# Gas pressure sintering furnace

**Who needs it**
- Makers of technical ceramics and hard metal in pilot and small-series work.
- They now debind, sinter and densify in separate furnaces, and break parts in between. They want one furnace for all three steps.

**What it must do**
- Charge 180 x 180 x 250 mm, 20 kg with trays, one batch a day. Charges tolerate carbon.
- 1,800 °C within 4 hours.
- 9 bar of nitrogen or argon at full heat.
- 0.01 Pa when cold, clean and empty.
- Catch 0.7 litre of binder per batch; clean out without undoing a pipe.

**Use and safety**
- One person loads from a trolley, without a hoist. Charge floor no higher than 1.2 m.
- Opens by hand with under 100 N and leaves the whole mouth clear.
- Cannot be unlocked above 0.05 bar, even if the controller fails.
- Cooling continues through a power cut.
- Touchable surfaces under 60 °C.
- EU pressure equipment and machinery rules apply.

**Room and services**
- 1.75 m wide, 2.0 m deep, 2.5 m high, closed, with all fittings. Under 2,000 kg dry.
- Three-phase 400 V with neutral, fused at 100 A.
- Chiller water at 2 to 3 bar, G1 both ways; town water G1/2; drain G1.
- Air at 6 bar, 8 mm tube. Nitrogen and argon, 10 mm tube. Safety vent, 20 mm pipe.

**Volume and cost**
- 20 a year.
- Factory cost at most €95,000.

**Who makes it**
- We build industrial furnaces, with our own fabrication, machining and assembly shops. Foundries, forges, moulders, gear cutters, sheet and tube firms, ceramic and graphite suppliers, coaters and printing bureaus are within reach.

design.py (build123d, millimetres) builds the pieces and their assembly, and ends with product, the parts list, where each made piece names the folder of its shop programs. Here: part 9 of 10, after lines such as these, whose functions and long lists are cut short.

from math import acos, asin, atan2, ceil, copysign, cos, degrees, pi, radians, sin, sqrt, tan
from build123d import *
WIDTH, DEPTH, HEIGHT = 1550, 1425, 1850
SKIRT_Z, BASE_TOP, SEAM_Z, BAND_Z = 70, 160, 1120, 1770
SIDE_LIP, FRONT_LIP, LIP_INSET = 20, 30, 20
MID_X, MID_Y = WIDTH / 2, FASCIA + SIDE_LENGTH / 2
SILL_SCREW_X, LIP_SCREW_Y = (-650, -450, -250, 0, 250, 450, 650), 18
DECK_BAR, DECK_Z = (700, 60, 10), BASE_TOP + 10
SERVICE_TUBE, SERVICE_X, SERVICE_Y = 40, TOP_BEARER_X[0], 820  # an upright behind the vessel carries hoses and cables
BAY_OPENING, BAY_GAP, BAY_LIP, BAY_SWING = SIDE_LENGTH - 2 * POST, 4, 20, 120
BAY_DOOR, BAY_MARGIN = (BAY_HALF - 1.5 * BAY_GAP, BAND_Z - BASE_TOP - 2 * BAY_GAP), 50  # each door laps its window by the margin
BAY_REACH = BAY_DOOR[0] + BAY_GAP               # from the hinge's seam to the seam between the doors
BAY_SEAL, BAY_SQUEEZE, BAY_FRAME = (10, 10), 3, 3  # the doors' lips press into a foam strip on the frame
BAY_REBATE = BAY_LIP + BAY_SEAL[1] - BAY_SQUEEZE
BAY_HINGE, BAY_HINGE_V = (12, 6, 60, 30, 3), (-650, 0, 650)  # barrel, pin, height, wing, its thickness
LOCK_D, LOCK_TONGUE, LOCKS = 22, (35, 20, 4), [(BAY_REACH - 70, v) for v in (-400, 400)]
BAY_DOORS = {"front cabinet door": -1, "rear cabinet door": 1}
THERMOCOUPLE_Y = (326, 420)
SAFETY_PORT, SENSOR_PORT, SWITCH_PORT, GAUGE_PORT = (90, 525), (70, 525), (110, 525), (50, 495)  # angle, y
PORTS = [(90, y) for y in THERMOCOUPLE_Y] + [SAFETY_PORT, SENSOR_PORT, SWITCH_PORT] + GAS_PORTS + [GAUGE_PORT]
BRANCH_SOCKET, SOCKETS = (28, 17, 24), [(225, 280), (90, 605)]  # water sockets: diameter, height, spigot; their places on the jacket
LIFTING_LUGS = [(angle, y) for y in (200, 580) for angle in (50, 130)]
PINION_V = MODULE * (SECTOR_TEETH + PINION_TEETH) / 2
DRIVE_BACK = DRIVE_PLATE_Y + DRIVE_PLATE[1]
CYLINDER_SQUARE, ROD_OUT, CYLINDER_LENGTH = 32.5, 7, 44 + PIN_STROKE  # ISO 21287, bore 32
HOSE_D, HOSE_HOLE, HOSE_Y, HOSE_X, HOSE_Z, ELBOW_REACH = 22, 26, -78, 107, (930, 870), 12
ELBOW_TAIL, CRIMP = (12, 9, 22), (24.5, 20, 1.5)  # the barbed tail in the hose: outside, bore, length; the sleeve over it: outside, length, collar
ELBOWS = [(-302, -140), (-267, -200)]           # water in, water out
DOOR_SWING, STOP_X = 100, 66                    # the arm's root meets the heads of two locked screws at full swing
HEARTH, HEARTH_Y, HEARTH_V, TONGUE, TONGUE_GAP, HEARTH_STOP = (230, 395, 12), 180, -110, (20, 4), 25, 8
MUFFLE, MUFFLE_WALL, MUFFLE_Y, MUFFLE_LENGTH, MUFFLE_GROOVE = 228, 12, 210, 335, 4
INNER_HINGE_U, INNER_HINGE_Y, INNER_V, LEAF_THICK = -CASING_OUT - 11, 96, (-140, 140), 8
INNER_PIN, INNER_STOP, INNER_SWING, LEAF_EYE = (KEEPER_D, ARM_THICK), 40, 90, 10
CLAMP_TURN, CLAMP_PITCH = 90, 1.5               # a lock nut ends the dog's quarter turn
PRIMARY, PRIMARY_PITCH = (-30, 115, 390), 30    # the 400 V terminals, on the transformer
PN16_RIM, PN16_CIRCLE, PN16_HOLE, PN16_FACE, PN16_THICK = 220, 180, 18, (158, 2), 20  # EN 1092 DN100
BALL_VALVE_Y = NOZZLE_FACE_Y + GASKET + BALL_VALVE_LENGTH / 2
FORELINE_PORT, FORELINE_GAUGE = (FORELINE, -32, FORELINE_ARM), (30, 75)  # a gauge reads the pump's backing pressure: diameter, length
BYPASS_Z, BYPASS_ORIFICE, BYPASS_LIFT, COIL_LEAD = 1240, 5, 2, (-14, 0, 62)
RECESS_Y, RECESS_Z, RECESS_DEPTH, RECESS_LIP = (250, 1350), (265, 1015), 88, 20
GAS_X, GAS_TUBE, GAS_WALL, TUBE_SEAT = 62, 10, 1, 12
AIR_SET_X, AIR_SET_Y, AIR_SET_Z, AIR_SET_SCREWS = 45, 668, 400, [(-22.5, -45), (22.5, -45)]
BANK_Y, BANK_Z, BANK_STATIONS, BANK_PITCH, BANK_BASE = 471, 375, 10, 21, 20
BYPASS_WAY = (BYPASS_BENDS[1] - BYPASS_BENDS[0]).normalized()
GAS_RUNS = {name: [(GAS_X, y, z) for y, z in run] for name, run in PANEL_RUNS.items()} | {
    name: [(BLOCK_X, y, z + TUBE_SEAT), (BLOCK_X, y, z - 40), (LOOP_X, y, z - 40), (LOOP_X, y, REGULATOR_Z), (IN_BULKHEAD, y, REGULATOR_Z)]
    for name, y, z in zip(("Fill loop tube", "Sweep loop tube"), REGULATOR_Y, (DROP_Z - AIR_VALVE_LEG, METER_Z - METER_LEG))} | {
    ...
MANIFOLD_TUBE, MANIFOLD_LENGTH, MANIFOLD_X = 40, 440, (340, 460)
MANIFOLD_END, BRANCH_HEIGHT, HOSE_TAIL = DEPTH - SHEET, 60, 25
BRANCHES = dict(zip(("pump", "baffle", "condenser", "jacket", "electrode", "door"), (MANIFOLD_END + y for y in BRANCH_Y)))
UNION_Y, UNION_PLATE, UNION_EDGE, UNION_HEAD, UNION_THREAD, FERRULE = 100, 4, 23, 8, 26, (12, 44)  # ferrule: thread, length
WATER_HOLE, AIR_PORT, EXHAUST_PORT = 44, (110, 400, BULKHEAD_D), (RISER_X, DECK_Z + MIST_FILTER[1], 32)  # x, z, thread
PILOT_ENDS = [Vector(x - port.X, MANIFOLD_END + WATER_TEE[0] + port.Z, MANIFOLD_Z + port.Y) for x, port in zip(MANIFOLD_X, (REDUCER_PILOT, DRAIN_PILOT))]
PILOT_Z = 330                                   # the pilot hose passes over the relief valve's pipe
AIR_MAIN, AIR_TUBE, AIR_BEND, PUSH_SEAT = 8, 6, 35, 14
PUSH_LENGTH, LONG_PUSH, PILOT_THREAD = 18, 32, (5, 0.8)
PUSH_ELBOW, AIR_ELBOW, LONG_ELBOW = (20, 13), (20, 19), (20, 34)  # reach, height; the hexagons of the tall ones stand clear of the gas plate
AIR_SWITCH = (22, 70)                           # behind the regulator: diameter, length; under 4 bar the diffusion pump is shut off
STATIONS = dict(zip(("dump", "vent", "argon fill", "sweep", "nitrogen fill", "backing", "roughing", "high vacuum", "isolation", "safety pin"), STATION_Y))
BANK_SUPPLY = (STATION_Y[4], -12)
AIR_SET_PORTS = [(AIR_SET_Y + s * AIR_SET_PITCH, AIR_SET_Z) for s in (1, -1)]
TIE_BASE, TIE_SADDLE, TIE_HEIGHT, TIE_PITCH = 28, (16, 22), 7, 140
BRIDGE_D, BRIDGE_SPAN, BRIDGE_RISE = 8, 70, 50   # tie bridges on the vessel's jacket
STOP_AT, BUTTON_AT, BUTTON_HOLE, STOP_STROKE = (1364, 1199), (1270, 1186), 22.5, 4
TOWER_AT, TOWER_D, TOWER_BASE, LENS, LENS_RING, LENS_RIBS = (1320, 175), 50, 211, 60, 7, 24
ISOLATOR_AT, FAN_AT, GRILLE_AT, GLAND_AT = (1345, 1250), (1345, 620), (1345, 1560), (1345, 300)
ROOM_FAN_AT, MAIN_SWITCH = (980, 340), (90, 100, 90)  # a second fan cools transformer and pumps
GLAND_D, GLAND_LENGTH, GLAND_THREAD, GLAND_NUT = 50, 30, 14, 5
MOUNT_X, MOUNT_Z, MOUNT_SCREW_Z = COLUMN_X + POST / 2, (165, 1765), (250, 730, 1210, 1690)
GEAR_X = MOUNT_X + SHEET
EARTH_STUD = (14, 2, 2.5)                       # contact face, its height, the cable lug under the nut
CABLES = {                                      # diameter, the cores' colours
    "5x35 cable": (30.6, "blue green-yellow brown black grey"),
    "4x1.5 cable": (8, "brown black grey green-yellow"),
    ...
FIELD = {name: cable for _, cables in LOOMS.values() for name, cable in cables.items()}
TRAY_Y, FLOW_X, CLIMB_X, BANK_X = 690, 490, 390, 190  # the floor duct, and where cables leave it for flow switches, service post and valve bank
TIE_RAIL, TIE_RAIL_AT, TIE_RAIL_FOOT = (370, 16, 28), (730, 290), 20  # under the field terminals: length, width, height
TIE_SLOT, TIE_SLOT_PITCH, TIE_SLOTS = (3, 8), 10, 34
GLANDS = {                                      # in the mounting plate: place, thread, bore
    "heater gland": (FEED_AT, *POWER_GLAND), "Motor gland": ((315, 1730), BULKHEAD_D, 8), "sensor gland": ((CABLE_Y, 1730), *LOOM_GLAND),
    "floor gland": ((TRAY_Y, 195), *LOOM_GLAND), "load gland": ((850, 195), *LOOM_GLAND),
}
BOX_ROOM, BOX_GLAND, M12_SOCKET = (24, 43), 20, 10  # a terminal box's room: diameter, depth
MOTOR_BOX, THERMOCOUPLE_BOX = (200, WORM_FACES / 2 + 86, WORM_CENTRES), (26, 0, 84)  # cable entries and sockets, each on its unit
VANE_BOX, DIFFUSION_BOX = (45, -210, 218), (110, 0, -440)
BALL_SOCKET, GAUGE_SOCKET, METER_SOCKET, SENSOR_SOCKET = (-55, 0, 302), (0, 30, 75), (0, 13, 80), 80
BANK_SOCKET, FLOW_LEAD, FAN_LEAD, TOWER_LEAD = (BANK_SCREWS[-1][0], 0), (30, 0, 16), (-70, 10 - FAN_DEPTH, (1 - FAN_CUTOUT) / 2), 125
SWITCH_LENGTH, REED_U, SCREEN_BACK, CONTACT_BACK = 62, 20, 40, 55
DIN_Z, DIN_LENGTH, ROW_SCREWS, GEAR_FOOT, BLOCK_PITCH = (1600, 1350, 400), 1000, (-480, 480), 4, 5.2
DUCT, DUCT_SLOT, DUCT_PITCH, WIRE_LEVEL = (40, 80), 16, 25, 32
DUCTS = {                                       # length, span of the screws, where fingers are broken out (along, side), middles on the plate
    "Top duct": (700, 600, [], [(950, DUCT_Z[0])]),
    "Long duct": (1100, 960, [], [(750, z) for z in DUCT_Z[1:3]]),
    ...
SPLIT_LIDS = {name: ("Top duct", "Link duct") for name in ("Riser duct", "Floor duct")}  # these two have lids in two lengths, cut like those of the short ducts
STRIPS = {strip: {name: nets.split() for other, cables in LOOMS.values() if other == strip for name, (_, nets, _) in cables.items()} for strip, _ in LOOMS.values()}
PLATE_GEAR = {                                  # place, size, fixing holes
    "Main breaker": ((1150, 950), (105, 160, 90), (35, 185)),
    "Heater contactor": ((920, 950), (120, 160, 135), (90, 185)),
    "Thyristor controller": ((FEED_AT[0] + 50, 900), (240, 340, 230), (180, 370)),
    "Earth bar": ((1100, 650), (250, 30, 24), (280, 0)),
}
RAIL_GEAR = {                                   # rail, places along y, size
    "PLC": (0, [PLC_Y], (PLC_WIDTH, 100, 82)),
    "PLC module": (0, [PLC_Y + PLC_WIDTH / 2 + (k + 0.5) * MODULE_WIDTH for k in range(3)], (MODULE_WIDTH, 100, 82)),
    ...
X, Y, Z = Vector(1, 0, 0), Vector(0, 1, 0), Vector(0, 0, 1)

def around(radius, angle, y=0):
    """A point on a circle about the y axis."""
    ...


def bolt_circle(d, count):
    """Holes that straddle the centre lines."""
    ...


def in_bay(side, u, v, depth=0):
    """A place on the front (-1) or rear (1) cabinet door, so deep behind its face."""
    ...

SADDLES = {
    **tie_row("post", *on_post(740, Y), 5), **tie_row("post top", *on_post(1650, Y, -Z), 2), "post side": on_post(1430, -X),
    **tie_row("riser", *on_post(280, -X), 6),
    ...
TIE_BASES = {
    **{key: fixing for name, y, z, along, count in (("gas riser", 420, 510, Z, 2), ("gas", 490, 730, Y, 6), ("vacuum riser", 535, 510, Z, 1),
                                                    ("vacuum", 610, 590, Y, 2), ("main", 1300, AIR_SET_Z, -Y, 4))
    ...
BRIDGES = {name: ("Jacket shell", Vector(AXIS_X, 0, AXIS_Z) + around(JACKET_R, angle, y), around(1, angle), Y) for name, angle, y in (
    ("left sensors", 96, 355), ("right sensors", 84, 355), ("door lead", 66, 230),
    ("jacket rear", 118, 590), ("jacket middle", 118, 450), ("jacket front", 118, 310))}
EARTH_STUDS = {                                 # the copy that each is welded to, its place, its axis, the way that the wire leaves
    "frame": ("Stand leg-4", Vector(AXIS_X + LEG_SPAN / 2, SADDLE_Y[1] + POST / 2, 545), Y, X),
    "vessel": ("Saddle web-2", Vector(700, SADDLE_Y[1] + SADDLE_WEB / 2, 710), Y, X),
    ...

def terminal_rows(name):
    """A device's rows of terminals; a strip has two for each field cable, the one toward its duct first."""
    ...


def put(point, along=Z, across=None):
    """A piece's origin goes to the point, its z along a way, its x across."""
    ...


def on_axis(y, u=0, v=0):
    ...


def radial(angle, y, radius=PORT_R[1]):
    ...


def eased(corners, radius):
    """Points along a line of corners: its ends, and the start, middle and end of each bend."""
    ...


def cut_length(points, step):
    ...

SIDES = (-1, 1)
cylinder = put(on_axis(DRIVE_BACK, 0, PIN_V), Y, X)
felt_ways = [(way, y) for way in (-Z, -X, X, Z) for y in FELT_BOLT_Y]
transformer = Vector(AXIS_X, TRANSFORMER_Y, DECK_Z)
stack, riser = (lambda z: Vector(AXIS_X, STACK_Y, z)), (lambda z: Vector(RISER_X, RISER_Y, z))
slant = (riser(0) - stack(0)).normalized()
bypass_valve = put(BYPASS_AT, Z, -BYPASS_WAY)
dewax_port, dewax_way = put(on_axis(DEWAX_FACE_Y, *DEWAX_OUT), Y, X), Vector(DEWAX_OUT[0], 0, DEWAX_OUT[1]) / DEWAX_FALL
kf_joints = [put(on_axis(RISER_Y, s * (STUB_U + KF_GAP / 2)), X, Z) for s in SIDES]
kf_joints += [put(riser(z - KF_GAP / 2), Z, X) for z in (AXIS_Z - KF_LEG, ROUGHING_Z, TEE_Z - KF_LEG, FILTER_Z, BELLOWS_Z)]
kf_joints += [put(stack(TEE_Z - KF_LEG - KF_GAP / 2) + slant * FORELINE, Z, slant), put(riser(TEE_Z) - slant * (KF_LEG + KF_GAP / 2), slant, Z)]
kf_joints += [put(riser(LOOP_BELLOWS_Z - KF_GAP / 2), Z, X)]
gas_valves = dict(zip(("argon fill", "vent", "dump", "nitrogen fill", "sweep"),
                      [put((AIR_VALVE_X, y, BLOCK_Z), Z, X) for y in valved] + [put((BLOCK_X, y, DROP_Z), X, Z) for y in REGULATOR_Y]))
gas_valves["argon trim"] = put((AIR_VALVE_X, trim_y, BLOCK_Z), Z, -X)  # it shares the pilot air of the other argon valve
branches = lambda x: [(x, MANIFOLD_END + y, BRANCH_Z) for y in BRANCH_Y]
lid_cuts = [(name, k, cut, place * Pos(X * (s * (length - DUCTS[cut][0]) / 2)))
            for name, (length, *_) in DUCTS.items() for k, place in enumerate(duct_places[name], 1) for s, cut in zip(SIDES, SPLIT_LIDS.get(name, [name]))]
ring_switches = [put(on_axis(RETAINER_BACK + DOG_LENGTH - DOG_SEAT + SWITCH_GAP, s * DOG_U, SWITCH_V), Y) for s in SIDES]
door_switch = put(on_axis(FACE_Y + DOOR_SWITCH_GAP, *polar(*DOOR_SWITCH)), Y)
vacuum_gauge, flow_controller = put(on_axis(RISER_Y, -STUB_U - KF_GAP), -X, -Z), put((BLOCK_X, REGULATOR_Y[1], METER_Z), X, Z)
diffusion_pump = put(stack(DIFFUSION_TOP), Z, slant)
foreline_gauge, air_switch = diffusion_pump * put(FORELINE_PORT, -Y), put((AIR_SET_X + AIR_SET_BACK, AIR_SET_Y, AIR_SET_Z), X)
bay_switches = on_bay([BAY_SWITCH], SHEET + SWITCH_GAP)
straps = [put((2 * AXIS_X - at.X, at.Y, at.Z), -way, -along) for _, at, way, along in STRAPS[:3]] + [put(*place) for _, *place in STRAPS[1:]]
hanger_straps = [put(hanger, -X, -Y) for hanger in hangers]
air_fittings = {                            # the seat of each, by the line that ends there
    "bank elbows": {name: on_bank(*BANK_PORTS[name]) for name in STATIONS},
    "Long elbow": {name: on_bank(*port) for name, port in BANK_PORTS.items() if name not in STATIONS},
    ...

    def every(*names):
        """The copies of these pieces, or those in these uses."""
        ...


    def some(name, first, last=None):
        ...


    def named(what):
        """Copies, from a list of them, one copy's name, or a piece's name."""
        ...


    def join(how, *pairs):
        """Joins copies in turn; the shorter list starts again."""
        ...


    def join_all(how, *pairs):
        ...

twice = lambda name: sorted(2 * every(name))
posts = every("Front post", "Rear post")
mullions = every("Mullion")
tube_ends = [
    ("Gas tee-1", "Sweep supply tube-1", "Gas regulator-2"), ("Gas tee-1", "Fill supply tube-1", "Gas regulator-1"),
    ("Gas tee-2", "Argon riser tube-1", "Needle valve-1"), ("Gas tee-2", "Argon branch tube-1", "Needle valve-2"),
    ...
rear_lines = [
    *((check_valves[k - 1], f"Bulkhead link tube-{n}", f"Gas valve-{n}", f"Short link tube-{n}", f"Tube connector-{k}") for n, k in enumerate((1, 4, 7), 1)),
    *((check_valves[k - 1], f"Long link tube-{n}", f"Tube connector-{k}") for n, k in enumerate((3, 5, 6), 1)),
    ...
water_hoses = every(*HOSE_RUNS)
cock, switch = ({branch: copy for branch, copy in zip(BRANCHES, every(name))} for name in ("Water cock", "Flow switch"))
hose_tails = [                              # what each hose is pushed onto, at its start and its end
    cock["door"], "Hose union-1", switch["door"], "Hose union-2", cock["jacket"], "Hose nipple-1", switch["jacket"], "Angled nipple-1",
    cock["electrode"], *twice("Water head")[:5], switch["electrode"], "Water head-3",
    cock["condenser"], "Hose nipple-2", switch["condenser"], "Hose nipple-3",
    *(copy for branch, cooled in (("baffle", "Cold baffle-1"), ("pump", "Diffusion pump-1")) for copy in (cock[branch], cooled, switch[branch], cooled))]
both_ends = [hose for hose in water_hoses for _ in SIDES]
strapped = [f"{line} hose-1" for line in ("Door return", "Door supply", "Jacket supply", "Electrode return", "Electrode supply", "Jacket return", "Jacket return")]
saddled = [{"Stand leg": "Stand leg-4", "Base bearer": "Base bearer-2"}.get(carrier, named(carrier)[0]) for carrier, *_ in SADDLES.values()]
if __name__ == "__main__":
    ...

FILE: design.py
    joins = [
        *join_all("weld", ("Base cross rail", "Base side rail"), ("Base bearer", "Base cross rail"), ("Top cross rail", "Top side rail"), ("Top bearer", "Top cross rail"),
                  ("Deck bar", "Base bearer"), ("Floor sheet", every("Base side rail", "Base cross rail")), ("Cross bar", "Runner"),
                  ("Backing rail", mullions), ("Backing upright", some("Backing rail", 1, 2)),
                  (every("Cabinet post", "Cabinet frame"), ["Base side rail-2", "Top side rail-2"]), ("Cabinet brace", ["Top bearer-2", "Top side rail-2"]),
                  ("Cabinet frame", ["Front post-2", "Rear post-2", "Cabinet post-1"])),
        *join("weld", ("Cabinet door rib", "Cabinet door"), ("Cabinet hinge wing", sorted(3 * every("Cabinet door")))),
        *join("weld", (posts, "Base side rail"), (posts, "Top side rail"), (mullions, "Base cross rail"), (mullions, "Top cross rail"),
              ("Foot boss", twice("Base side rail")), ("Eye boss", twice("Top side rail")), ("Stand leg", "Base bearer"), ("Leg cap", "Stand leg"),
              ("Sill", ["Base cross rail-1", "Top cross rail-1"]), (every("Front skirt", "Front band"), "Sill"), ("Side band", "Top side rail"),
              ("Service post", ["Deck bar-3", "Top bearer-1", "Service arm-1"]), ("Pipe hanger", "Top cross rail-2"), ("Union plate", "Front post-1"),
              (every("Lifting lug", "Tie bridge"), "Jacket shell"), ("Lance collar", "Sweep lance"), (every("Casing back", "Dewax cap") + ["Dewax pipe-1"], "Dewax duct"),
              (every("Rear head", "Jacket head"), "Dewax port"), ("Cable bearer", "Top bearer"), ("Earth stud", [copy for copy, *_ in EARTH_STUDS.values()]),
              ("Rear band", ["Top cross rail-2", "Base cross rail-2"]), (every("Recess floor", "Recess ceiling", "Recess cheek"), "Lower left panel"),
              (every("Vessel flange", "Rear head", "Jacket baffle", "Port nozzle", "Power nozzle", "Hot zone rail"), "Vessel shell"),
              (every("Vessel flange", "Jacket head", "Port nozzle", "Power nozzle", "jacket sockets", "Saddle web", "Hinge rib", "Drive plate"), "Jacket shell"),
              (every("Rear head", "Jacket head") + ["Pipe flange-1"], "Vacuum neck"), ("Saddle foot", "Saddle web"), ("Hinge pad", "Hinge rib"),
              (every("Door flange", "Door hub", "Door baffle"), "Door head"), (every("Door flange", "Door face ring"), "Door band"),
              (every("Door face ring", "Door hub", "Handle boss"), "Door dome"), (every("Hinge barrel", "Arm web"), "Arm root"), ("Arm plate", "Arm web"),
              (every("Casing roof", "Cross bar"), "Casing trough"), ("Clamp stud", "Clamp lug"),
              *((name, every("Casing trough", "Casing roof")) for name in ("Casing back", "Inner hinge arm", "Clamp lug")),
              ("inner hinge pins", "Inner hinge arm"), ("Gas block post", "Gas plate"), ("Gas block lug", twice("Vent block") + twice("Feed gas block")),
              (every("Manifold boss", "Manifold foot"), "Water manifold"), ("manifold sockets", sorted(len(BRANCHES) * every("Water manifold"))),
              (every("Inner hinge leaf", "Inner door grip", "clamp stops"), "Inner door pan"), (every("spool stubs", "Spool socket") + ["Spool flange-1", "Pipe flange-2"], "Spool pipe")),
        # Condenser and roughing pipe: TIG, purged with argon; the pot is tested with water at 21 bar, its jacket at 6, and both with helium
        *join("weld", (every("Condenser neck", "Condenser head", "Condenser jacket") + ["Spool flange-2"], "Condenser shell"), ("Dewax pipe-2", "Condenser head"),
              (every("condenser sockets") + ["Spool flange-2"], "Condenser jacket"), ("roughing stubs", "Roughing block")),
        *join("solder", ("Electrode flange", "Electrode")),  # silver-brazed by torch
        *join("press", ("ring stops", "Upper retainer"), ("retainer dowels", "Locking ring"), ("Hinge bush", "Hinge barrel"), ("Hinge pin", "Hinge bracket"), ("Swivel pin", "Door hub"), ("keeper pins", "Arm plate"),
              ("gear nuts", "Mounting plate"), ("frame nuts", "Cabinet frame"), ("rib nuts", "Cabinet door rib"), ("roof nuts", "Roof"), ("column nuts", "Front panel"),
              ("Tie saddle", saddled), ("Bolt sleeve", "Backing ring"), ("Electrode seal", every("Power nozzle", "Electrode flange", "Dewax port")), ("Sleeve packing", some("Stem sleeve", 1, 3)),
              (both_ends, hose_tails), ("Exhaust hose", every("Vane pump", "Exhaust outlet"))),  # hoses are pushed over their tails by hand
        *join("glue", ("Badge", "Arm plate"), ("Cabinet seal", "Cabinet frame"), ("Tie base", [carrier for carrier, *_ in TIE_BASES.values()])),
        *join("rests", ("Post cup", twice("Cross bar")), ("Hearth post", "Post cup"), ("Hearth", "Hearth post"), ("Heater rest", "Floor liner"), ("Heater spacer", "Star bar")),
        # In an upright pipe, the centring ring lies in the lower flange
        *join("rests", (some("Centring ring", 3, 8) + some("Centring ring", 10),
                        ["Spool stub-4", "Pump bellows-2", "Dust filter-1", "Pump bellows-1", "Vane pump-1", "Diffusion pump-1", "Foreline tee-1"])),
        *join("crimp", ("Safety valve", "Relief pipe"), *(pair for line in tube_ends + rear_lines for pair in zip(line, line[1:]))),  # nuts swage twin ferrules, and can be undone
        *join("clamp", ("Flange clamp", ["Spool stub-1", "Spool stub-2", "Line valve-1", "Spool stub-3", "Foreline tee-1", "Dust filter-1", "Pump bellows-1", "Line valve-2", "Line valve-2", "Pump bellows-2"]),
              ("Flange clamp", ["Vacuum gauge-1", "Line valve-1", "Spool stub-4", "Pump bellows-2", "Dust filter-1", "Pump bellows-1", "Vane pump-1", "Diffusion pump-1", "Foreline tee-1", "Foreline tee-1"]),
              ("Screen clamp", "Touch screen"), ("Hose clip", both_ends), ("Exhaust clip", "Exhaust hose"), ("Hose strap", strapped + every("Relief pipe", "Compound gauge"))),
        *join("snap", ("Hose grommet", "Front panel"), *((name, f"DIN rail-{row + 1}") for name, (row, _, _) in RAIL_GEAR.items()),
              *((f"{cut} lid", [f"{name}-{k}" for name, k, other, _ in lid_cuts if other == cut]) for cut in DUCTS if cut not in SPLIT_LIDS)),
    ]

    def step(what, way=None, travel=0):
        """The way is a direction, or a list of moves from the piece's place outward."""
        if isinstance(way, list):
            return {"put": named(what), "path": [list(move) for move in way]}
        return {"put": named(what), **({"from": list(way), "travel": travel} if way else {})}

    def steps(way, travel, *names):
        return [step(name, way, travel) for name in names]

    def group(name, way, travel, *inner, **more):
        """Built aside, then brought in as one."""
        return [{"group": name, "steps": list(inner)}, step([f"@{name}"], way, travel) | more]

    def pipework(name, runs):
        inner = [step(runs[0][0])]
        for _, tube, end in runs:
            corners = [Vector(p) for p in GAS_RUNS[tube.rpartition("-")[0]]]
            fitting = sorted({end, end.replace("Needle valve", "Needle spindle")})
            inner += [step(tube, (corners[1] - corners[0]).normalized(), 2 * TUBE_SEAT), step(fitting, (corners[-1] - corners[-2]).normalized(), 2 * TUBE_SEAT)]
        return group(name, -X, 150, *inner)

    def valve_unit(k):
        return [f"Gas valve-{k}", f"Gas plunger-{k}"]

    def screwed_in(name):
        return [step(copy, Plane(place).z_dir, 8) for copy, place in zip(every(name), air_fittings[name].values())]

    def hose_steps(hose, clips):
        """A clip is slipped over each end; then the hose is led along its way and pushed home."""
        return [{"put": [hose], "in_place": "threaded"}, {"put": clips, "along": hose}]

    def opposite(name, way, travel):
        """The first half of the copies comes from one side, the rest from the other."""
        half = len(every(name)) // 2
        return [step(every(name)[:half], way, travel), step(every(name)[half:], -way, travel)]

    def bases_on(*carriers):
        return [copy for copy, (carrier, *_) in zip(every("Tie base"), TIE_BASES.values()) if carrier in carriers]

    def cabinet_door(k):
        """Welded up with its hinges, and fitted with its locks after painting."""
        s, (hinges, locks) = SIDES[k - 1], (range(count * (k - 1) + 1, count * k + 1) for count in (len(BAY_HINGE_V), len(LOCKS)))
        hooked = {"at": list(in_bay(s, BAY_REACH - BAY_GAP / 2 - BAY_MARGIN, 0, BAY_REBATE + BAY_FRAME)), "axis": list(Z * -s), "angle": 2.2}
        return group(f"cabinet door {k}", [Y * (s * 19), X * 100], None, step(f"Cabinet door-{k}"), step(f"Earth stud-{k + 6}", -X, 30),
                     *group(f"rib {k}", -X, 30, step(f"Cabinet door rib-{k}"), step(some("rib nuts", k), X, 30)),
                     *steps(X, 30, *([f"Cabinet hinge-{n}", f"Cabinet hinge wing-{n}"] for n in hinges)),
                     step([f"Cam lock-{n}" for n in locks], X, 30), step([f"Cam lock nut-{n}" for n in locks] + [f"Earth nut-{k + 6}"], -X, 30),
                     step([f"Cam lock tongue-{n}" for n in locks], -X, 40), turn=hooked)

    floor_lids = [every(f"{cut} lid")[-1] for cut in SPLIT_LIDS["Floor duct"]]
    detours = {**{f"Flange clamp-{k}": [X * 150, Y * 500] for k in (4, 5, 10)}, "Flange clamp-8": [X * -800], "Flange clamp jaw-9": [X * -800]}  # past the condenser
    order = [
        step("Base cross rail-1"), step("Base bearer", Z, 150), step("Base cross rail-2", Y, 100), *opposite("Base side rail", -X, 100),
        step("Foot boss", Z, 120), step("Floor sheet", -Z, 50), *steps(Z, 100, "Stand leg", "Leg cap", "Deck bar", posts + mullions, every("Service post", "Cabinet post")),
        step("Service arm", Y, 50), *steps(X, 50, "Union plate", "Backing rail", "Backing upright"), step("Earth stud-1", Y, 20),
        *group("top frame", Z, 150, step("Top cross rail-1"), step("Top bearer", Z, 150), step("Top cross rail-2", Y, 100), *opposite("Top side rail", -X, 100), step("Eye boss", Z, 100),
               step(every("Pipe hanger", "Cable bearer", "Cabinet brace"), -Z, 80)),
        *group("cabinet frame", X, 50, step("Cabinet frame"), step("frame nuts", -X, 20), step(some("Earth stud", 5, 6), X, 20)),
        *steps(-Y, 150, "Sill", "Front skirt", "Front band"), *opposite("Side band", -X, 50), step("Rear band", Y, 50),
        *steps(-Z, 100, some("Foot nut", 1, 4), some("Foot nut", 5, 8), "Levelling foot"),
        step(every("Transformer core", "Transformer coil"), -Y, 700), step("core bolts", Z, 40),
        *(s for k in (1, 2) for s in group(f"manifold {k}", Z, 100, step(f"Water manifold-{k}"), step(f"Manifold boss-{k}", Y, 20), step(f"Manifold boss-{k + 2}", -Y, 20),
                                           step(every("Manifold foot")[k - 1::2], -Z, 20), step(some("Branch socket", 6 * k - 5, 6 * k), Z, 20))),
        step("Manifold plug", -Y, 30), *steps(Z, 90, "water manifold screws", "Water cock", "Flow switch"),

        *group("vessel", [Z * 25, Y * -1100], None,
               step("Vessel shell"), step("Vessel flange", -Y, 100), step("Rear head", Y, 100), step("Vacuum neck", Y, 100), step("Hot zone rail", -Y, 700),
               *steps(Y, 800, *every("Jacket baffle"), "Jacket shell", "Jacket head", "Dewax port", "Pipe flange-1"),
               *(step(copy, around(1, angle), 100) for copy, (angle, _) in zip(every("Port nozzle", "jacket sockets", "Lifting lug"), PORTS + SOCKETS + LIFTING_LUGS)),
               *(step(copy, way, 60) for copy, (_, _, way, _) in zip(every("Tie bridge"), BRIDGES.values())),
               step("Power nozzle", X, 150), *steps(-Z, 300, "Saddle web", "Saddle foot"), step("Earth stud-2", Y, 20),
               *steps(-X, 150, "Hinge rib", "Hinge pad"), step("Drive plate", Z, 100),
               *steps(Y, 35, *map(list, zip(every("Roller stud"), every("Ring roller")))), step("roller nuts", -Y, 50), step("Locking ring", -Y, 300),
               *group("upper lip", Z, 300, step("Upper retainer"), *steps(Y, 40, "ring stops", some("Grease nipple", 1, 2))),
               step("Lower retainer", -Z, 300), step(some("Grease nipple", 3, 4), Y, 15), step("retainer dowels", Y, 100),
               *steps(Z, 300, "Pin guide", "Gear sector"), *steps(Y, 60, "guide screws", *every("Retainer screw")), step("Sector screw", Y, 120),
               *group("pin unit", Y, 80, step(every("Pin cylinder", "Pin cylinder rod")), step("Safety pin", -Y, 20), step(some("actuator elbows", 1, 2), Z, 20)),
               step("Cylinder screw", Y, 100)),
        *steps(Z, 50, *every("saddle bolts")),
        step(every("Ring motor", "Worm wheel"), Y, 100), step("motor screws", -Y, 35),
        *group("pinion shaft", -Y, 300, step("Pinion"), step("Pinion key", Z, 20)), *steps(Y, 60, "Shaft washer", "shaft screw", "ring switches", "vessel door switch"),
        step("door switch nut", [Y * 60, X * 300, Y * 100]),
        *(step(copy, [Y * 40, X * (s * 200)]) for copy, s in zip(every("ring switch nuts"), SIDES)),
        step("Gear guard", -Y, 300), step("guard screws", Z, 30),
        step("Hinge bracket", -Y, 350), step("Hinge bolt", -X, 120), *steps(-Y, 80, "door stop nuts", "door stop screws"),

        *group("hot zone", -Y, 800,
               step("Casing trough"), step("Casing roof", Z, 50), *steps(Y, 50, "Casing back", "Dewax duct", "Dewax pipe-1"), *opposite("Dewax cap", -dewax_way, 20),
               *steps(-Z, 50, "Cross bar", "Runner"), step("Inner hinge arm", -X, 50),
               step("Clamp lug", X, 50), step("Clamp stud", -Y, 50), *steps(Z, 30, "inner hinge pins", "Post cup"),
               *steps(-Y, 600, "Rear felt-1", "Rear foil", "Rear felt-2", "Dewax nozzle", "Rear liner",
                      *(layer.format(side).capitalize() for layer in ("outer {} felt", "{} foil", "inner {} felt", "{} liner") for side in ("floor", "left", "right", "roof"))),
               *(s for k, (way, _) in enumerate(felt_ways) for s in (step(f"Felt bolt-{k + 1}", -way, 90), step(f"Felt nut-{k + 1}", way, 20))),
               step(some("Felt bolt", 9, 12), -Y, 90), step(some("Felt nut", 9, 12), Y, 20), step("Heater rest", Z, 20),
               *group("heater cage", -Y, 550,
                      step("Star bar"), *steps(-X, 60, some("Heater rod", 1, 3), some("Corner block", 1, 3)),
                      *steps(Z, 60, some("Heater rod", 7, 9), "Heater spacer", "Feed block", "Feed rod"),
                      *(s for k in (4, 5, 6) for s in group(f"heater top {k - 3}", Z, 60, step(f"Heater rod-{k}"), step(f"Mirrored corner block-{k - 3}", -X, 60), step(f"Corner block-{k}", X, 60))),
                      *(step(some("Heater nut", first, last), way, 20) for first, last, way in ((1, 6, -X), (7, 12, X), (13, 15, -Z), (16, 21, Z)))),
               step("Hearth post", Z, 130), step("Hearth", Z, 30), step("Sweep nozzle", -X, 100), step("Sleeve packing", X, 50), step("Heater nut-22", [X * 100, Y * -500])),
        step("runner screws", Z, 30), *group("lance", -X, 200, step("Sweep lance"), step("Lance collar", -X, 20)),
        *steps(X, 320, "Heater stem", some("Stem sleeve", 1, 3), some("Stem sleeve", 4, 6), some("Electrode seal", 1, 3), "Electrode collar"),
        *(s for k in (1, 2, 3) for s in group(f"electrode {k}", X, 250, step(f"Electrode-{k}"), step(f"Electrode flange-{k}", X, 100), step(f"Electrode seal-{k + 3}", -X, 220))),
        *(s for k in (1, 2, 3) for s in group(f"backing ring {k}", X, 100, step(f"Backing ring-{k}"), step(every("Bolt sleeve")[k - 1::3], X, 20))),
        *steps(X, 100, "Electrode screw", some("Bar nut", 1, 3), "Copper braid", "Bus bar", some("Bar nut", 4, 6)),
        step("terminal bolts", Z, 40), step("Braid screw", X, 50), step("Braid nut", -X, 30), step("Water head", X, 260),
        *(step(copy, around(1, angle), 300) for copy, (angle, _) in zip(every("Thermocouple"), PORTS)),
        *(step(copy, around(1, angle), 30) for copy, (angle, _) in zip(every("Safety valve", "Pressure sensor", "Pressure switch", "jacket nipple", "Angled nipple"),
                                                                       [SAFETY_PORT, SENSOR_PORT, SWITCH_PORT] + SOCKETS)),
        step("gauge connector", [around(120, GAUGE_PORT[0]), Y * 1000]),

        *steps(Y, 100, "Flange gasket-1", every("Isolation valve", "Isolation ball")),
        *(step(copy, [Y * -42, X * copysign(200, u) if v < 0 < u else Z * copysign(150, v)]) for copy, (u, v) in zip(some("valve bolts", 1, 8), bolt_circle(PN16_CIRCLE, 8))), step("Flange gasket-2", Y, 50),
        *group("spool", Y, 100, step("Spool pipe"), step("Pipe flange-2", -Y, 30), step("Spool flange-1", Y, 30), *opposite("spool stubs", -X, 30), step("Spool socket", -Z, 30)),
        *(step(copy, [Y * 42, Vector(u, 0, v) * 2]) for copy, (u, v) in zip(some("valve bolts", 9, 16), bolt_circle(PN16_CIRCLE, 8))),
        step("Electrode seal-7", Y, 500),
        *group("condenser", Y, 500,
               step("Condenser shell"), step("Condenser neck", -Y, 30), *steps(-Z, 200, "Condenser jacket", "Spool flange-2"), step("condenser sockets", -X, 20),
               *group("condenser top", Z, 220, step("Condenser head"), step("Dewax pipe-2", -Z, 20)),
               *steps(-Z, 30, "Stack seal-4", "Condenser lid", "drain plug"), *steps(Z, 31, *every("lid bolts")), step("condenser nipples", -X, 20)),
        step("condenser bolts", Y, 31),
        *steps(Y, 100, "Stack seal-1", every("High vacuum valve", "High vacuum poppet")), *steps(-Y, 32, *every("spool bolts")),
        *steps(-Z, 90, "Stack seal-2", "Cold baffle", "Stack seal-3", "Diffusion pump", *every("Stack bolt")), step("Foreline gauge", Plane(foreline_gauge).z_dir, 20),
        *steps(-X, 30, "Centring ring-1", "Vacuum gauge"), *steps(X, 30, "Centring ring-2", ["Line valve-1", "Line poppet-1"]),
        step("Centring ring-3", -Z, 30),
        *group("roughing pipe", -Z, 30, step("Roughing block"), *opposite("roughing stubs", -Z, 30), step("Bleed plug-2", -Y, 20)),
        *steps(-Z, 30, "Centring ring-4", "Pump bellows-2", "Centring ring-10", "Foreline tee",
               "Centring ring-5", "Dust filter", "Centring ring-6", "Pump bellows-1", "Centring ring-7"),
        step("Centring ring-8", Z, 20), step("Centring ring-9", -slant, 20), step(["Line valve-2", "Line poppet-2"], Z.cross(slant), 150),
        step("Vane pump", Y, 800), step("pump bolts", Z, 30),
        *(step(f"{jaw}-{k}", [way * 60, *detours[f"{jaw}-{k}"]]) if f"{jaw}-{k}" in detours else step(f"{jaw}-{k}", way, 150 if k in (8, 9) else 40)
          for k, place in enumerate(kf_joints, 1) for jaw, side in (("Flange clamp", -1), ("Flange clamp jaw", 1)) for way in [Plane(place).y_dir * side]),
        step("Spool relief valve", -Z, 20), step("bypass connectors", Z, 20),
        *group("bypass", [Z * 20, X * 60, Y * -20, X * 100], None, step(every("Bypass valve", "Bypass plunger")), step("Bypass tube-1", -BYPASS_WAY, 20), step("Bypass tube-2", BYPASS_WAY, 20)),
        *screwed_in("Valve fitting"), *screwed_in("actuator elbows")[2:], step("Relief pipe", Y, 900),
        step("Gauge line tube", [around(2 * TUBE_SEAT, GAUGE_PORT[0]), X * 60, Y * 1000]),
        step("Compound gauge", Y, 50),

        step("Hose union", Y, 50), *steps(-Y, 50, "union nuts", "Hose ferrule"),
        *(s for k, hose in enumerate(water_hoses) for s in hose_steps(hose, some("Hose clip", 2 * k + 1, 2 * k + 2))),
        {"put": every("Hose strap"), "in_place": "opened"},
        *(step(copy, Plane(place).z_dir, 20) for copy, place in zip(every("strap screws"), straps + hanger_straps)),
        *group("switchgear", [X * 20, Y * 1500], None, step("Mounting plate"), *steps(-X, 20, "gear nuts", "Electrode shield", "shield screws"),
               *steps(X, 80, every("DIN rail", "Tie rail", *DUCTS)[:-1], "rail screws", every(*PLATE_GEAR), "gear screws", "Electrode hatch", "hatch screws")),
        *steps(X, 30, *every("mounting screws")), *steps(X, 150, *every(*RAIL_GEAR)), step(every(*GLANDS), [X * -80, Y * 1300]), step(every("heater gland nut", "motor gland nut", "loom gland nuts"), X, 150),
        *steps(X, 80, "Cabinet seal", "cabinet switches", some("Earth nut", 5, 6)), *opposite("cabinet switch nuts", X, 80),
        *steps(Z, 80, "Floor duct", "duct screws"),
        *(step(copy, way, 50 if way == -Z else 15) for copy, (_, _, way, _) in zip(every("Tie saddle"), SADDLES.values())),
        step(bases_on("Isolation valve-1"), Y, 20), step(bases_on("Mounting plate-1", "Water manifold-2"), X, 20), *(step(lid, [Z * 15, X * -1200]) for lid in floor_lids[::-1]),
        *group("front", -Y, 300,
               step("Front panel"), step("column nuts", -X, 20), step("Control panel", X, 50), step("column screws", X, 30), step("Hose grommet", -Y, 20),
               *steps(-Y, 60, every("Touch screen", "Screen glass"), every("Stop collar", "Stop button"), every("Twin button", "Start key")),
               *opposite("Screen clamp", Z, 15), step("Contact block", Y, 40)),
        *(step(copy, [Z * (up * 40), Y * FRONT_LIP, X * (TOWER_AT[0] - MID_X - x), Y * 220])
          for copy, (up, x) in zip(every("sill screws"), [(up, x) for up in (1, -1) for x in SILL_SCREW_X])),
        step("Door seal", -Y, 150),
        *group("muffle", -Y, 700, step("Muffle deck-1"), *steps(Z, 30, "Muffle back", "Muffle side", "Muffle deck-2"), *opposite("Muffle screw", -Z, 30)), step("Muffle lid", -Y, 300),
        *group("inner door", [Z * 14, Y * -300], None,
               step("Inner door pan"), step("Inner hinge leaf", -X, 30), *steps(-Y, 30, "Inner door grip", "clamp stops"),
               *steps(Y, 100, "End felt-1", "End foil", "End felt-2", "End liner", some("Felt bolt", 13, 16)), step(some("Felt nut", 13, 16), -Y, 20),
               turn={"at": list(on_axis(INNER_HINGE_Y, INNER_HINGE_U)), "axis": list(-Z), "angle": 15}),
        *steps(-Y, 150, "Clamp dog", "Clamp nut"),
        *group("door", -Y, 300,
               step("Door flange"), *steps(-Y, 200, "Door head", "Door hub", "Door baffle", "Door band", "Door face ring", "Door dome", "Handle boss"), step("Bleed plug-1", Z, 20),
               *group("arm", -Y, 200, step("Hinge barrel"), *steps(-Y, 50, "Arm root", "Arm web"), step("Arm plate", X, 50), *opposite("Hinge bush", -Z, 50), step("Grease nipple-5", X, 20)),
               step("Thrust bearing", -Z, 20), step("Swivel pin", Z, 180), *steps(-Y, 80, "keeper pins", "Badge", "Door handle", "handle screws", "Hose elbow")),
        step("Hinge pin", Z, 300),

        step("vessel connectors", -X, 50),
        *group("gas panel", -X, 450,
               step("Lower left panel"), *steps(X, 50, every("Recess floor", "Recess ceiling"), "Recess cheek"),
               *group("gas board", X, 200,
                      step("Gas plate"), step("Gas block post", X, 30),
                      *pipework("nitrogen line", tube_ends[:2]), *pipework("argon line", tube_ends[2:6]), *pipework("vent header", tube_ends[6:]),
                      step("gas plate nuts", X, 50), *steps(-X, 100, "Air set", "Valve bank", "bank screws"), step("air set screws", -X, 15),
                      *steps(X, 150, some("Long link tube", 1, 3), "Bulkhead link tube", "Ferrule nut", *map(valve_unit, (1, 2, 3, 6)), some("Short link tube", 1, 3) + some("Short link tube", 7)),
                      *group("vent side", X, 150, step("Vent block"), *steps(-X, 20, some("Gas block lug", 1, 2), some("block connectors", 3, 7)), step("Block plug-1", Y, 20),
                             *steps(-Y, 20, "Line connector-3", "Vent line tube")),
                      *group("feed side", X, 250, step("Feed gas block"), *steps(-X, 20, some("Gas block lug", 3, 4), some("block connectors", 1, 2)), step("Block plug-2", Y, 20),
                             *steps(-Y, 20, "Line connector-4", "Feed line tube"),
                             *steps(-Z, 20, some("block connectors", 8, 9), some("Short link tube", 4, 5), *map(valve_unit, (4, 5)), "Short link tube-6", "Flow controller",
                                    "Fill loop tube", "Sweep loop tube")),
                      *steps(X, 50, "gas block screws", "bank elbows", "Long elbow", "Main fitting", "Air switch"), step(bases_on("Gas plate-1"), X, 20), *screwed_in("Pilot elbow"), *screwed_in("Pilot tee")),
               step("recess screws", -X, 120)),
        *group("exhaust", Y, 100, step("Exhaust hose"), *opposite("Exhaust clip", -Y, HOSE_TAIL)),
        *group("service ports", Y, 150, step("Service panel"), step("Earth stud-3", -Y, 20), step(every("Air inlet", "Air inlet lever", "Exhaust outlet") + ["Filter fan-2"], Y, 120),
               step(some("grille screws", 9, 12), Y, 20), step(every("air inlet nut", "exhaust outlet nut"), -Y, 50)),
        *steps(Y, 40, "Standby water valve", "Water relief valve", "Water reducer", every("Drain valve", "Drain poppet")), step("water pilot fittings", Z, 30),
        *steps(X, 15, *(lid for name in DUCTS for lid in every(f"{name} lid") if lid not in floor_lids)),
        *group("power entry", Y, 200,
               step("Switch panel"), step("Earth stud-4", -Y, 20),
               *steps(Y, 120, every("Switch plate", "Switch handle"), every("Outlet grille", "supply gland") + ["Filter fan-1"], some("grille screws", 1, 8)),
               step(every("Main switch", "supply gland nut"), -Y, 40), step("switch screws", Y, 30)),
        step("Earth nut-1", Y, 900), step("Earth nut-2", [Y * 50, X * 300, Y * 900]), step("Earth nut-3", [Y * -100, Z * 400, Y * 200]), step("Earth nut-4", [Y * -200, Z * 50, X * 400]),
        *steps(Y, 100, "Rear cover", "Access cover"), step("rear screws", Y, 30),
        *steps(X, 30, "Post strip", "Check rope", "frame screws"), *cabinet_door(1), *cabinet_door(2), step("hinge screws", X, 30),
        step("rib screws", [X * -100, Z * 300]),  # driven from outside while the door stands open
        *group("roof", Z, 100, step("Roof"), step(every("Tower base", "Green lens", "Amber lens", "Red lens", "Lens ring", "Tower cap"), Z, 30), *steps(-Z, 30, "tower nut", "roof nuts")),
        *steps(Z, 50, "roof screws", "Lifting eye", "Roof hatch", "roof hatch screws"),
        step("Upper side panel", -X, 100), *opposite("Side skirt", -X, 50), *opposite("side screws", -X, 30),
    ]

    bodies = {
        "frame": ["Base cross rail-1"],
        "ring": every("Locking ring", "Upper retainer", "Lower retainer", "Retainer screw", "Gear sector", "Sector screw", "Stop dowel") + some("Grease nipple", 1, 4),
        "pinion": every("Pinion", "Pinion key", "Worm wheel", "Shaft washer", "shaft screw"),
        "safety pin": every("Safety pin", "Pin cylinder rod"),
        "door": every("Door flange", "Door head", "Door band", "Door face ring", "Door dome", "Door hub", "Door baffle", "Handle boss", "Door handle", "handle screws",
                      "Hose elbow", "Swivel pin") + ["Bleed plug-1"],
        "door arm": every("Hinge barrel", "Hinge bush", "Arm root", "Arm web", "Arm plate", "keeper pins", "Badge") + some("Grease nipple", 5),
        "inner door": every("Inner door pan", "Inner door grip", "Inner hinge leaf", "clamp stops", "End felt", "End foil", "End liner")
        + some("Felt bolt", 13, 16) + some("Felt nut", 13, 16),
        "lower clamp": ["Clamp dog-1"], "upper clamp": ["Clamp dog-2"],
        "muffle": every("Muffle deck", "Muffle side", "Muffle back", "Muffle screw"), "muffle lid": ["Muffle lid-1"],
        "isolation": ["Isolation ball-1"], "high vacuum": ["High vacuum poppet-1"], "roughing": ["Line poppet-1"], "backing": ["Line poppet-2"],
        "bypass": ["Bypass plunger-1"], "drain": ["Drain poppet-1"], "emergency stop": ["Stop button-1"], "main switch": ["Switch handle-1"], "air cock": ["Air inlet lever-1"],
        **{door: [f"Cabinet door-{k}", f"Cabinet door rib-{k}", f"Earth stud-{k + 6}", f"Earth nut-{k + 6}", *some("Cabinet hinge wing", 3 * k - 2, 3 * k),
                  *some("Cam lock", 2 * k - 1, 2 * k), *some("Cam lock nut", 2 * k - 1, 2 * k), *some("rib nuts", k), *some("rib screws", k)]
           for k, door in enumerate(BAY_DOORS, 1)},
        **{f"lock {k}": [copy] for k, copy in enumerate(every("Cam lock tongue"), 1)},
        **{f"roller {k}": [copy] for k, copy in enumerate(every("Ring roller"), 1)},
        **{f"needle {k}": [copy] for k, copy in enumerate(every("Needle spindle"), 1)},
        **{name: [copy] for name, copy in zip(gas_valves, every("Gas plunger"))},
    }

    def joint(name, kind, at, axis, travel=None, on="frame", **more):
        return {"name": name, "type": kind, "on": on, "moves": name, "at": list(at), "axis": list(axis), **({"range": [0, travel]} if travel else {}), **more}

    def stops(name, *ends):
        return [{"joint": name, "at": at, "between": [one, other]} for at, one, other in ends]

    opened = {"door": DOOR_SWING}
    unclamped = opened | {"lower clamp": CLAMP_TURN, "upper clamp": CLAMP_TURN}
    wide_open = unclamped | {"inner door": INNER_SWING}
    muffle_travel = MUFFLE_Y + MUFFLE_LENGTH - HEARTH_Y
    unlocked = {door: {f"lock {n}": 90 for n in (2 * k - 1, 2 * k)} for k, door in enumerate(BAY_DOORS, 1)}

    def door_hose(k, finish):
        """From its union out through the front panel, and in a free loop to the door, where it is crimped on the elbow's tail."""
        start, end = UNION_Y - UNION_THREAD + FERRULE[0] - FERRULE[1], on_axis(HOSE_Y, ELBOWS[k][0] - ELBOW_REACH - CRIMP[2], ELBOWS[k][1])
        return {"d": HOSE_D, "finish": finish, "through": [*(["frame", [HOSE_X, y, HOSE_Z[k]], list(-Y)] for y in (start, 0, -56)),
                                                           ["door", [HOSE_X + 50, HOSE_Y, end.Z], list(X)], ["door", list(end), list(X)]]}

    def tie(name, across):
        """A cable tie on one of the bases, saddles or bridges, round a bundle so far across."""
        fixings, height = TIE_BASES | SADDLES | BRIDGES, BRIDGE_RISE + BRIDGE_D / 2 if name in BRIDGES else TIE_HEIGHT
        _, at, way, along = fixings[name]
        return {"tie": every("Tie base", "Tie saddle", "Tie bridge")[list(fixings).index(name)], "at": at + way * (height + across / 2 + 0.5), "along": along}

    def tied(name, first, last, *cover):
        """The runs from tie to tie along a row."""
        return [(f"{name} {k}", f"{name} {k + 1}", *cover) for k in range(first, last)]

    def served(key, tree):
        """The ends that a tree of runs reaches from a hold."""
        onward = [far for run in tree for near, far in [[word for word in run if isinstance(word, str)][:2]] if near == key]
        return [end for far in onward for end in served(far, tree)] or [key]

    def harness(name, after, nodes, runs, radius, **lines):
        """Each run is an end or hold, the corners of its way, the next end or hold, and then its cover, its duct or "dressed"."""
        stands_out = {"ferrule": 5, "screw": 2, "ring": 11, "RJ45": 22, "M12": 40}

        def leave(node, toward, by_hand):
            """Where the free length starts, and a corner straight ahead if the way turns off there."""
            by = node.get("by", "")
            way = node.get("out") or node["along"] * (1 if node["along"].dot(toward - node["at"]) > 0 else -1)
            start, ahead = node["at"] + way * stands_out.get(by.partition(" ")[0], 0), radius + ((GLAND_LENGTH + GLAND_THREAD) / 2 + 5 if "gland" in by else PUSH_SEAT)
            return [start] + [start + way * ahead] * bool((by or "tie" in node) and not by_hand and way.get_angle(toward - start) > 5)

        def laid(first, *rest):
            corners, (last, *words) = [Vector(c) for c in rest if not isinstance(c, str)], [word for word in rest if isinstance(word, str)]
            how = dict(("dressed", True) if word == "dressed" else ("in" if "duct" in word else "cover", word) for word in words)
            line, by_hand = [nodes[first]["at"], *corners, nodes[last]["at"]], bool(set(how) - {"cover"})
            points = eased([*leave(nodes[first], line[1], by_hand), *corners, *leave(nodes[last], line[-2], by_hand)[::-1]], radius)
            return {"via": [first, cut_length(points, 1), *([round(v, 1) for v in p] for p in (corners if by_hand else points[2:-2])), last], **how}

        is_end = lambda node: "out" in node or node.get("by") == "strip"
        return {"name": name, "after": after, "ends": {key: node for key, node in nodes.items() if is_end(node)},
                "holds": {key: node for key, node in nodes.items() if not is_end(node)}, "runs": [laid(*run) for run in runs], **{key: value for key, value in lines.items() if value}}

    def air_end(piece, line):
        """Where a tube bottoms in its fitting."""
        seat, (reach, rise) = Plane(air_fittings[piece][line]), {"Pilot elbow": PUSH_ELBOW, "Pilot tee": PUSH_ELBOW, "Long elbow": LONG_ELBOW}.get(piece, AIR_ELBOW)
        mouth, out = ((reach, 0, rise), seat.x_dir) if "fitting" not in piece else (Z * (LONG_PUSH if "Main" in piece else PUSH_LENGTH), seat.z_dir)
        return {"on": every(piece)[list(air_fittings[piece]).index(line) % len(every(piece))], "by": "fitting", "at": seat.from_local_coords(mouth) - out * PUSH_SEAT, "out": out}

    pilots = {line: air_end(piece, line) for piece in ("Valve fitting", "actuator elbows", "Pilot elbow", "Pilot tee") for line in air_fittings[piece]}

    def air_loom(name, trunk, drops):
        """Tubes from the bank to the first tie, on along the trunk, and from a tie to each actuator."""
        tree = trunk + [(*way, line) for line, way in drops.items()]
        nodes = {key: tie(key, 1.2 * AIR_TUBE * sqrt(len(served(key, tree)))) for key, *_ in tree} | {line: pilots[line] for line in drops}
        nodes |= {f"bank {line}": air_end("bank elbows" if line in STATIONS else "Long elbow", line) for line in drops}
        return harness(name, "@service ports", nodes, [(f"bank {line}", trunk[0][0]) for line in drops] + tree, AIR_BEND,
                       cables=[{"kind": "blue PU hose 6x4", "d": AIR_TUBE, "from": f"bank {line}", "to": line} for line in drops])

    def level(line, x=None, y=None, z=None):
        """A corner in line with an actuator's fitting."""
        return tuple(own if given is None else given for own, given in zip(pilots[line]["at"], (x, y, z)))

    main_tube = lambda start, end: [{"kind": "blue PU hose 8x5.5", "d": AIR_MAIN, "from": start, "to": end}]
    (plate_x, _, gas_z), cross_z = tie("gas 1", 16)["at"], TIE_BASES["vacuum 1"][1].Z
    post_y, post_x, arm_z, bridge_z = tie("post 1", 20)["at"].Y, tie("post side", 10)["at"].X, tie("arm 1", 16)["at"].Z, tie("jacket rear", 10)["at"].Z
    argon_link = {"tee": air_end("Pilot tee", "argon link"), "valve": air_end("Pilot elbow", "argon fill")}
    water_pilot = {key: air_end("water pilot fittings", key) for key in air_fittings["water pilot fittings"]}
    air_harnesses = [
        harness("Air main", "@service ports",
                {"inlet": {"on": "Air inlet-1", "by": "fitting", "at": Vector(AIR_PORT[0], DEPTH - PUSH_LENGTH + PUSH_SEAT, AIR_PORT[1]), "out": -Y},
                 "filter": air_end("Main fitting", "filter"), **{f"main {k}": tie(f"main {k}", AIR_MAIN) for k in range(1, 5)}},
                [("inlet", "main 1"), *tied("main", 1, 4), ("main 4", (165, 790, AIR_SET_Z), (165, *AIR_SET_PORTS[0]), "filter")], AIR_BEND, cables=main_tube("inlet", "filter")),
        harness("Bank supply", "@service ports", {key: air_end("Main fitting", key) for key in ("lubricator", "bank")},
                [("lubricator", (175, *AIR_SET_PORTS[1]), (175, BANK_Y + BANK_SUPPLY[0], BANK_Z + BANK_SUPPLY[1]), "bank")], AIR_BEND, cables=main_tube("lubricator", "bank")),
        harness("Argon pilot link", "@service ports", argon_link,
                [("tee", *(end["at"] + Z * 2 * AIR_BEND for end in argon_link.values()), "valve")], AIR_BEND,
                cables=[{"kind": "blue PU hose 6x4", "d": AIR_TUBE, "from": "tee", "to": "valve"}]),
        harness("Water pilot", "@roof", water_pilot, [("reducer", *((end.X, end.Y, PILOT_Z) for end in PILOT_ENDS), "drain valve")], AIR_BEND,
                cables=[{"kind": "blue PU hose 6x4", "d": AIR_TUBE, "from": "reducer", "to": "drain valve"}]),  # torn off, it leaves the drain open
        air_loom("Gas valve air",
                 [*tied("gas riser", 1, 2, "spiral"), ("gas riser 2", "gas 1", "spiral"), *tied("gas", 1, 5, "spiral"), ("gas 5", "gas 6")],
                 {"dump": ("gas riser 2", level("dump", z=gas_z + 60)), "vent": ("gas 2", level("vent", z=gas_z + 20)), "argon fill": ("gas 3", level("argon fill", z=gas_z + 40)),
                  "sweep": ("gas 5", level("sweep", z=gas_z)), "nitrogen fill": ("gas 6", level("nitrogen fill", z=gas_z))}),
        air_loom("Vacuum and lock air",
                 [("vacuum riser 1", "vacuum 1", "spiral"), *tied("vacuum", 1, 2, "spiral"),
                  ("vacuum 2", (plate_x + 2, post_y, cross_z), (SERVICE_X, post_y, cross_z + 50), "post 1", "spiral"), *tied("post", 1, 5, "spiral"),
                  ("post 5", "arm 1", "spiral"), *tied("arm", 1, 3, "spiral"),
                  ("post 5", (post_x - 3, post_y - 5, 1365), "post side", "ties"), ("post side", (post_x, SERVICE_Y, bridge_z), "jacket rear", "ties"),
                  ("jacket rear", "jacket middle", "ties"), ("jacket middle", "jacket front", "ties")],
                 {"backing": ("post 1",), **{line: ("arm 1", (SERVICE_X + 30, y, arm_z - 20), level(line, y=y)) for line, y in (("isolation", 1080), ("isolation back", 1090))},
                  "roughing": ("arm 2", level("roughing", z=arm_z)), "high vacuum": ("arm 3", level("high vacuum", x=SERVICE_X + 50)), "high vacuum back": ("arm 3",),
                  **{line: ("jacket front", level(line, x=post_x + 60, z=bridge_z + 30)) for line in ("safety pin", "safety pin back")}}),
    ]

    tags = {"X1": "Power terminals-1", "X2": "Control terminals-1", "X3": "Load terminals-1", "X4": "Sensor terminals-1", "X5": "Motor terminals-1", "XE": "Earth bar-1",
            **{f"{letter}{k}": copy for letter, names in (
                ("Q", ["Main breaker", "Motor breaker"]), ("K", ["Heater contactor", "Motor contactor"]), ("F", ["Circuit breaker"]), ("G", ["Power supply"]),
                ("A", ["Thyristor controller", "PLC", "PLC module", "Temperature limiter", "Safety relay"])) for k, copy in enumerate(every(*names), 1)}}

    def terminal_row(copy, at, out, row, pitch, marks):
        return {"on": copy, "by": "ferrule", "fitted_in_place": True, "at": at, "out": out, "row": row,
                "pins": {mark: at + row * ((k - (len(marks) - 1) / 2) * pitch) for k, mark in enumerate(marks)}}

    def gear_place(copy):
        name, _, k = copy.rpartition("-")
        return PLATE_GEAR[name][0] if name in PLATE_GEAR else (RAIL_GEAR[name][1][int(k) - 1], DIN_Z[RAIL_GEAR[name][0]])

    # Each row of terminals goes by its device's tag and its number.
    rows = {f"{tag} {k}": terminal_row(copy, Vector(GEAR_X + height, y + offset, z + side * size[1] / 2), Z * side, Y, pitch, marks)
            for tag, copy in tags.items() for name, (y, z) in [(copy.rpartition("-")[0], gear_place(copy))]
            for size in [PLATE_GEAR[name][1] if name in PLATE_GEAR else RAIL_GEAR[name][2]]
            for k, (side, offset, pitch, height, marks) in enumerate(terminal_rows(name), 1)}
    rows |= {f"Q0 {k}": terminal_row("Main switch-1", Vector(ISOLATOR_AT[0], DEPTH - 55, ISOLATOR_AT[1] + side * MAIN_SWITCH[1] / 2), Z * side, X, 25, marks)
             for k, side, marks in ((1, -1, "135"), (2, 1, "246"))}
    rows |= {f"{tag} 1": terminal_row(copy, Vector(x, y, z), Y, Z, 9, marks.split()) for tag, copy, (x, z), y, marks in (
        ("S1", "Contact block-1", STOP_AT, CONTACT_BACK, "11 12 21 22"), ("S2", "Contact block-2", BUTTON_AT, CONTACT_BACK, "13 14 21 22"),
        ("P1", "Touch screen-1", (GEAR_X + WIRE_LEVEL, 1325), SCREEN_BACK, "L+ M"))}
    rows["X1 5"] = terminal_row(tags["X1"], rows["X1 4"]["pins"]["PE"], -Z, Y, 0, ["PE"])  # the earth core has a longer way of its own
    rows["T1 1"] = terminal_row("Transformer core-1", transformer + PRIMARY, Y, X, PRIMARY_PITCH, ["1U", "1V", "1W", "PE"])

    def terminal(word, net):
        """Row and mark of "tag.mark"; a strip's tag alone stands for the first block of the net."""
        tag, _, mark = word.partition(".")
        return next(key for key, row in rows.items() if key.split()[0] == tag and (mark or net) in row["pins"]), mark or net

    def wires(size, amps, *chains):
        """Each chain is a net, then its terminals in the order in which the wire is looped on."""
        return [[net, *(".".join(terminal(word, net)) for word in pair), size, amps] for net, *words in map(str.split, chains) for pair in zip(words, words[1:])]

    def unit_end(copy, by, place, at, out):
        """Where a cable meets a unit, from the unit's own place: behind a gland, on a socket, or as its lead."""
        mouth = Plane((place if isinstance(place, Location) else Pos(place)) * put(at, out))
        inside = {"pitch": 5} if by == "screw" else {}
        return {"on": copy, "by": by, "at": mouth.origin - mouth.z_dir * (BOX_ROOM[1] if inside else 0), "out": mouth.z_dir, "row": mouth.x_dir, **inside}

    field_ends = {
        "ring motor": unit_end("Ring motor-1", "screw", on_axis(DRIVE_BACK, 0, PINION_V), MOTOR_BOX, X),
        "vane pump": unit_end("Vane pump-1", "screw", riser(DECK_Z), VANE_BOX, X),
        "diffusion pump": unit_end("Diffusion pump-1", "screw", diffusion_pump, DIFFUSION_BOX, -Z),
        **{f"thermocouple {k}": unit_end(f"Thermocouple-{k}", "screw", radial(90, y), THERMOCOUPLE_BOX, X) for k, y in enumerate(THERMOCOUPLE_Y, 1)},
        "ball valve": unit_end("Isolation valve-1", "M12 4", on_axis(BALL_VALVE_Y), Vector(BALL_SOCKET) - X * M12_SOCKET, -X),
        "pressure": unit_end("Pressure sensor-1", "M12 4", radial(*SENSOR_PORT), Z * SENSOR_SOCKET, Z),
        "pressure switch": unit_end("Pressure switch-1", "M12 8", radial(*SWITCH_PORT), Z * SENSOR_SOCKET, Z),
        "foreline gauge": unit_end("Foreline gauge-1", "M12 4", foreline_gauge, Z * FORELINE_GAUGE[1], Z),
        "air switch": unit_end("Air switch-1", "lead", air_switch, Z * AIR_SWITCH[1], Z) | {"after": "@gas panel"},
        "gauge": unit_end("Vacuum gauge-1", "M12 4", vacuum_gauge, Vector(GAUGE_SOCKET) + Y * M12_SOCKET, Y),
        "flow controller": unit_end("Flow controller-1", "M12 8", flow_controller, Vector(METER_SOCKET) + Y * M12_SOCKET, Y) | {"after": "@gas panel"},
        "tower": unit_end("Tower base-1", "lead", Vector(*TOWER_AT, HEIGHT), Z * TOWER_LEAD, -Z),
        "bypass valve": unit_end("Bypass valve-1", "lead", bypass_valve, COIL_LEAD, Z),
        "valve bank": unit_end("Valve bank-1", "M12 12", Vector(RECESS_DEPTH, BANK_Y, BANK_Z), (M12_SOCKET, *BANK_SOCKET), X) | {"after": "@gas panel"},
        **{name: unit_end(copy, "lead", place, Z * SWITCH_LENGTH, Z)
           for name, copy, place in zip(("ring open", "ring locked", "door", *BAY_DOORS), every("Door interlock switch"), [*ring_switches, door_switch, *bay_switches])},
        **{name: unit_end("Pin cylinder-1", "lead", cylinder, (s * REED_U, 0, CYLINDER_LENGTH), Z) for name, s in zip(("pin out", "pin in"), SIDES)},
        **{f"{branch} flow": unit_end(switch[branch], "lead", Vector(at), FLOW_LEAD, -Z) for branch, at in zip(BRANCHES, branches(MANIFOLD_X[1]))},
        **{name: unit_end(copy, "lead", Vector(x, DEPTH, z), FAN_LEAD, -Z) for name, copy, (x, z) in zip(("cabinet fan", "room fan"), every("Filter fan"), (FAN_AT, ROOM_FAN_AT))},
        **{name: {"on": copy, "by": "ring M6", "at": at + way * EARTH_STUD[1], "out": out, "row": way} for copy, (name, (_, at, way, out)) in zip(every("Earth stud"), EARTH_STUDS.items())},
    }
    gland_middle = (GLAND_LENGTH - GLAND_THREAD) / 2
    glands = {name: {"by": every(name)[0], "at": Vector(MOUNT_X - gland_middle, *at), "along": X} for name, (at, _, _) in GLANDS.items()}
    glands["Mains gland"] = {"by": "Mains gland-1", "at": Vector(GLAND_AT[0], DEPTH + gland_middle, GLAND_AT[1]), "along": Y}
    breakouts = {name: {"at": Vector(x + 2 * DUCT_PITCH, TRAY_Y, BASE_TOP + WIRE_LEVEL), "along": X} for name, x in (("tray right", FLOW_X), ("tray left", CLIMB_X), ("tray end", BANK_X))}
    block_of = {cable: f"{tag} {len(cables) + k}" for tag, copy in tags.items() for cables in [STRIPS.get(copy.rpartition("-")[0], ())] for k, cable in enumerate(cables, 1)}
    rail_ties = {f"{cable} tie": {"tie": "Tie rail-1", "at": Vector(GEAR_X + TIE_RAIL[2] + CABLES[FIELD[cable][0]][0] / 2 + 0.5, y, TIE_RAIL_AT[1]), "along": Z}
                 for cable, key in block_of.items() for y in [TIE_SLOT_PITCH * round(rows[key]["at"].Y / TIE_SLOT_PITCH)] if rows[key]["out"] == -Z}
    site = {"site": {"by": "open", "at": glands["Mains gland"]["at"] + Y * 45, "out": -Y}, "jacket": {"by": "strip", "at": glands["Mains gland"]["at"] - Y * 45, "along": -Y}}
    glands |= {f"{name} gland": {"by": end["on"], "at": end["at"] + end["out"] * (BOX_ROOM[1] + BOX_GLAND - 5), "along": end["out"]} for name, end in field_ends.items() if end["by"] == "screw"}
    fixed_points = rows | field_ends | glands | breakouts | rail_ties | site

    def spot(key, x=None, y=None, z=None):
        """A corner in line with an end or hold."""
        return tuple(own if given is None else given for own, given in zip((fixed_points.get(key) or tie(key, 10))["at"], (x, y, z)))
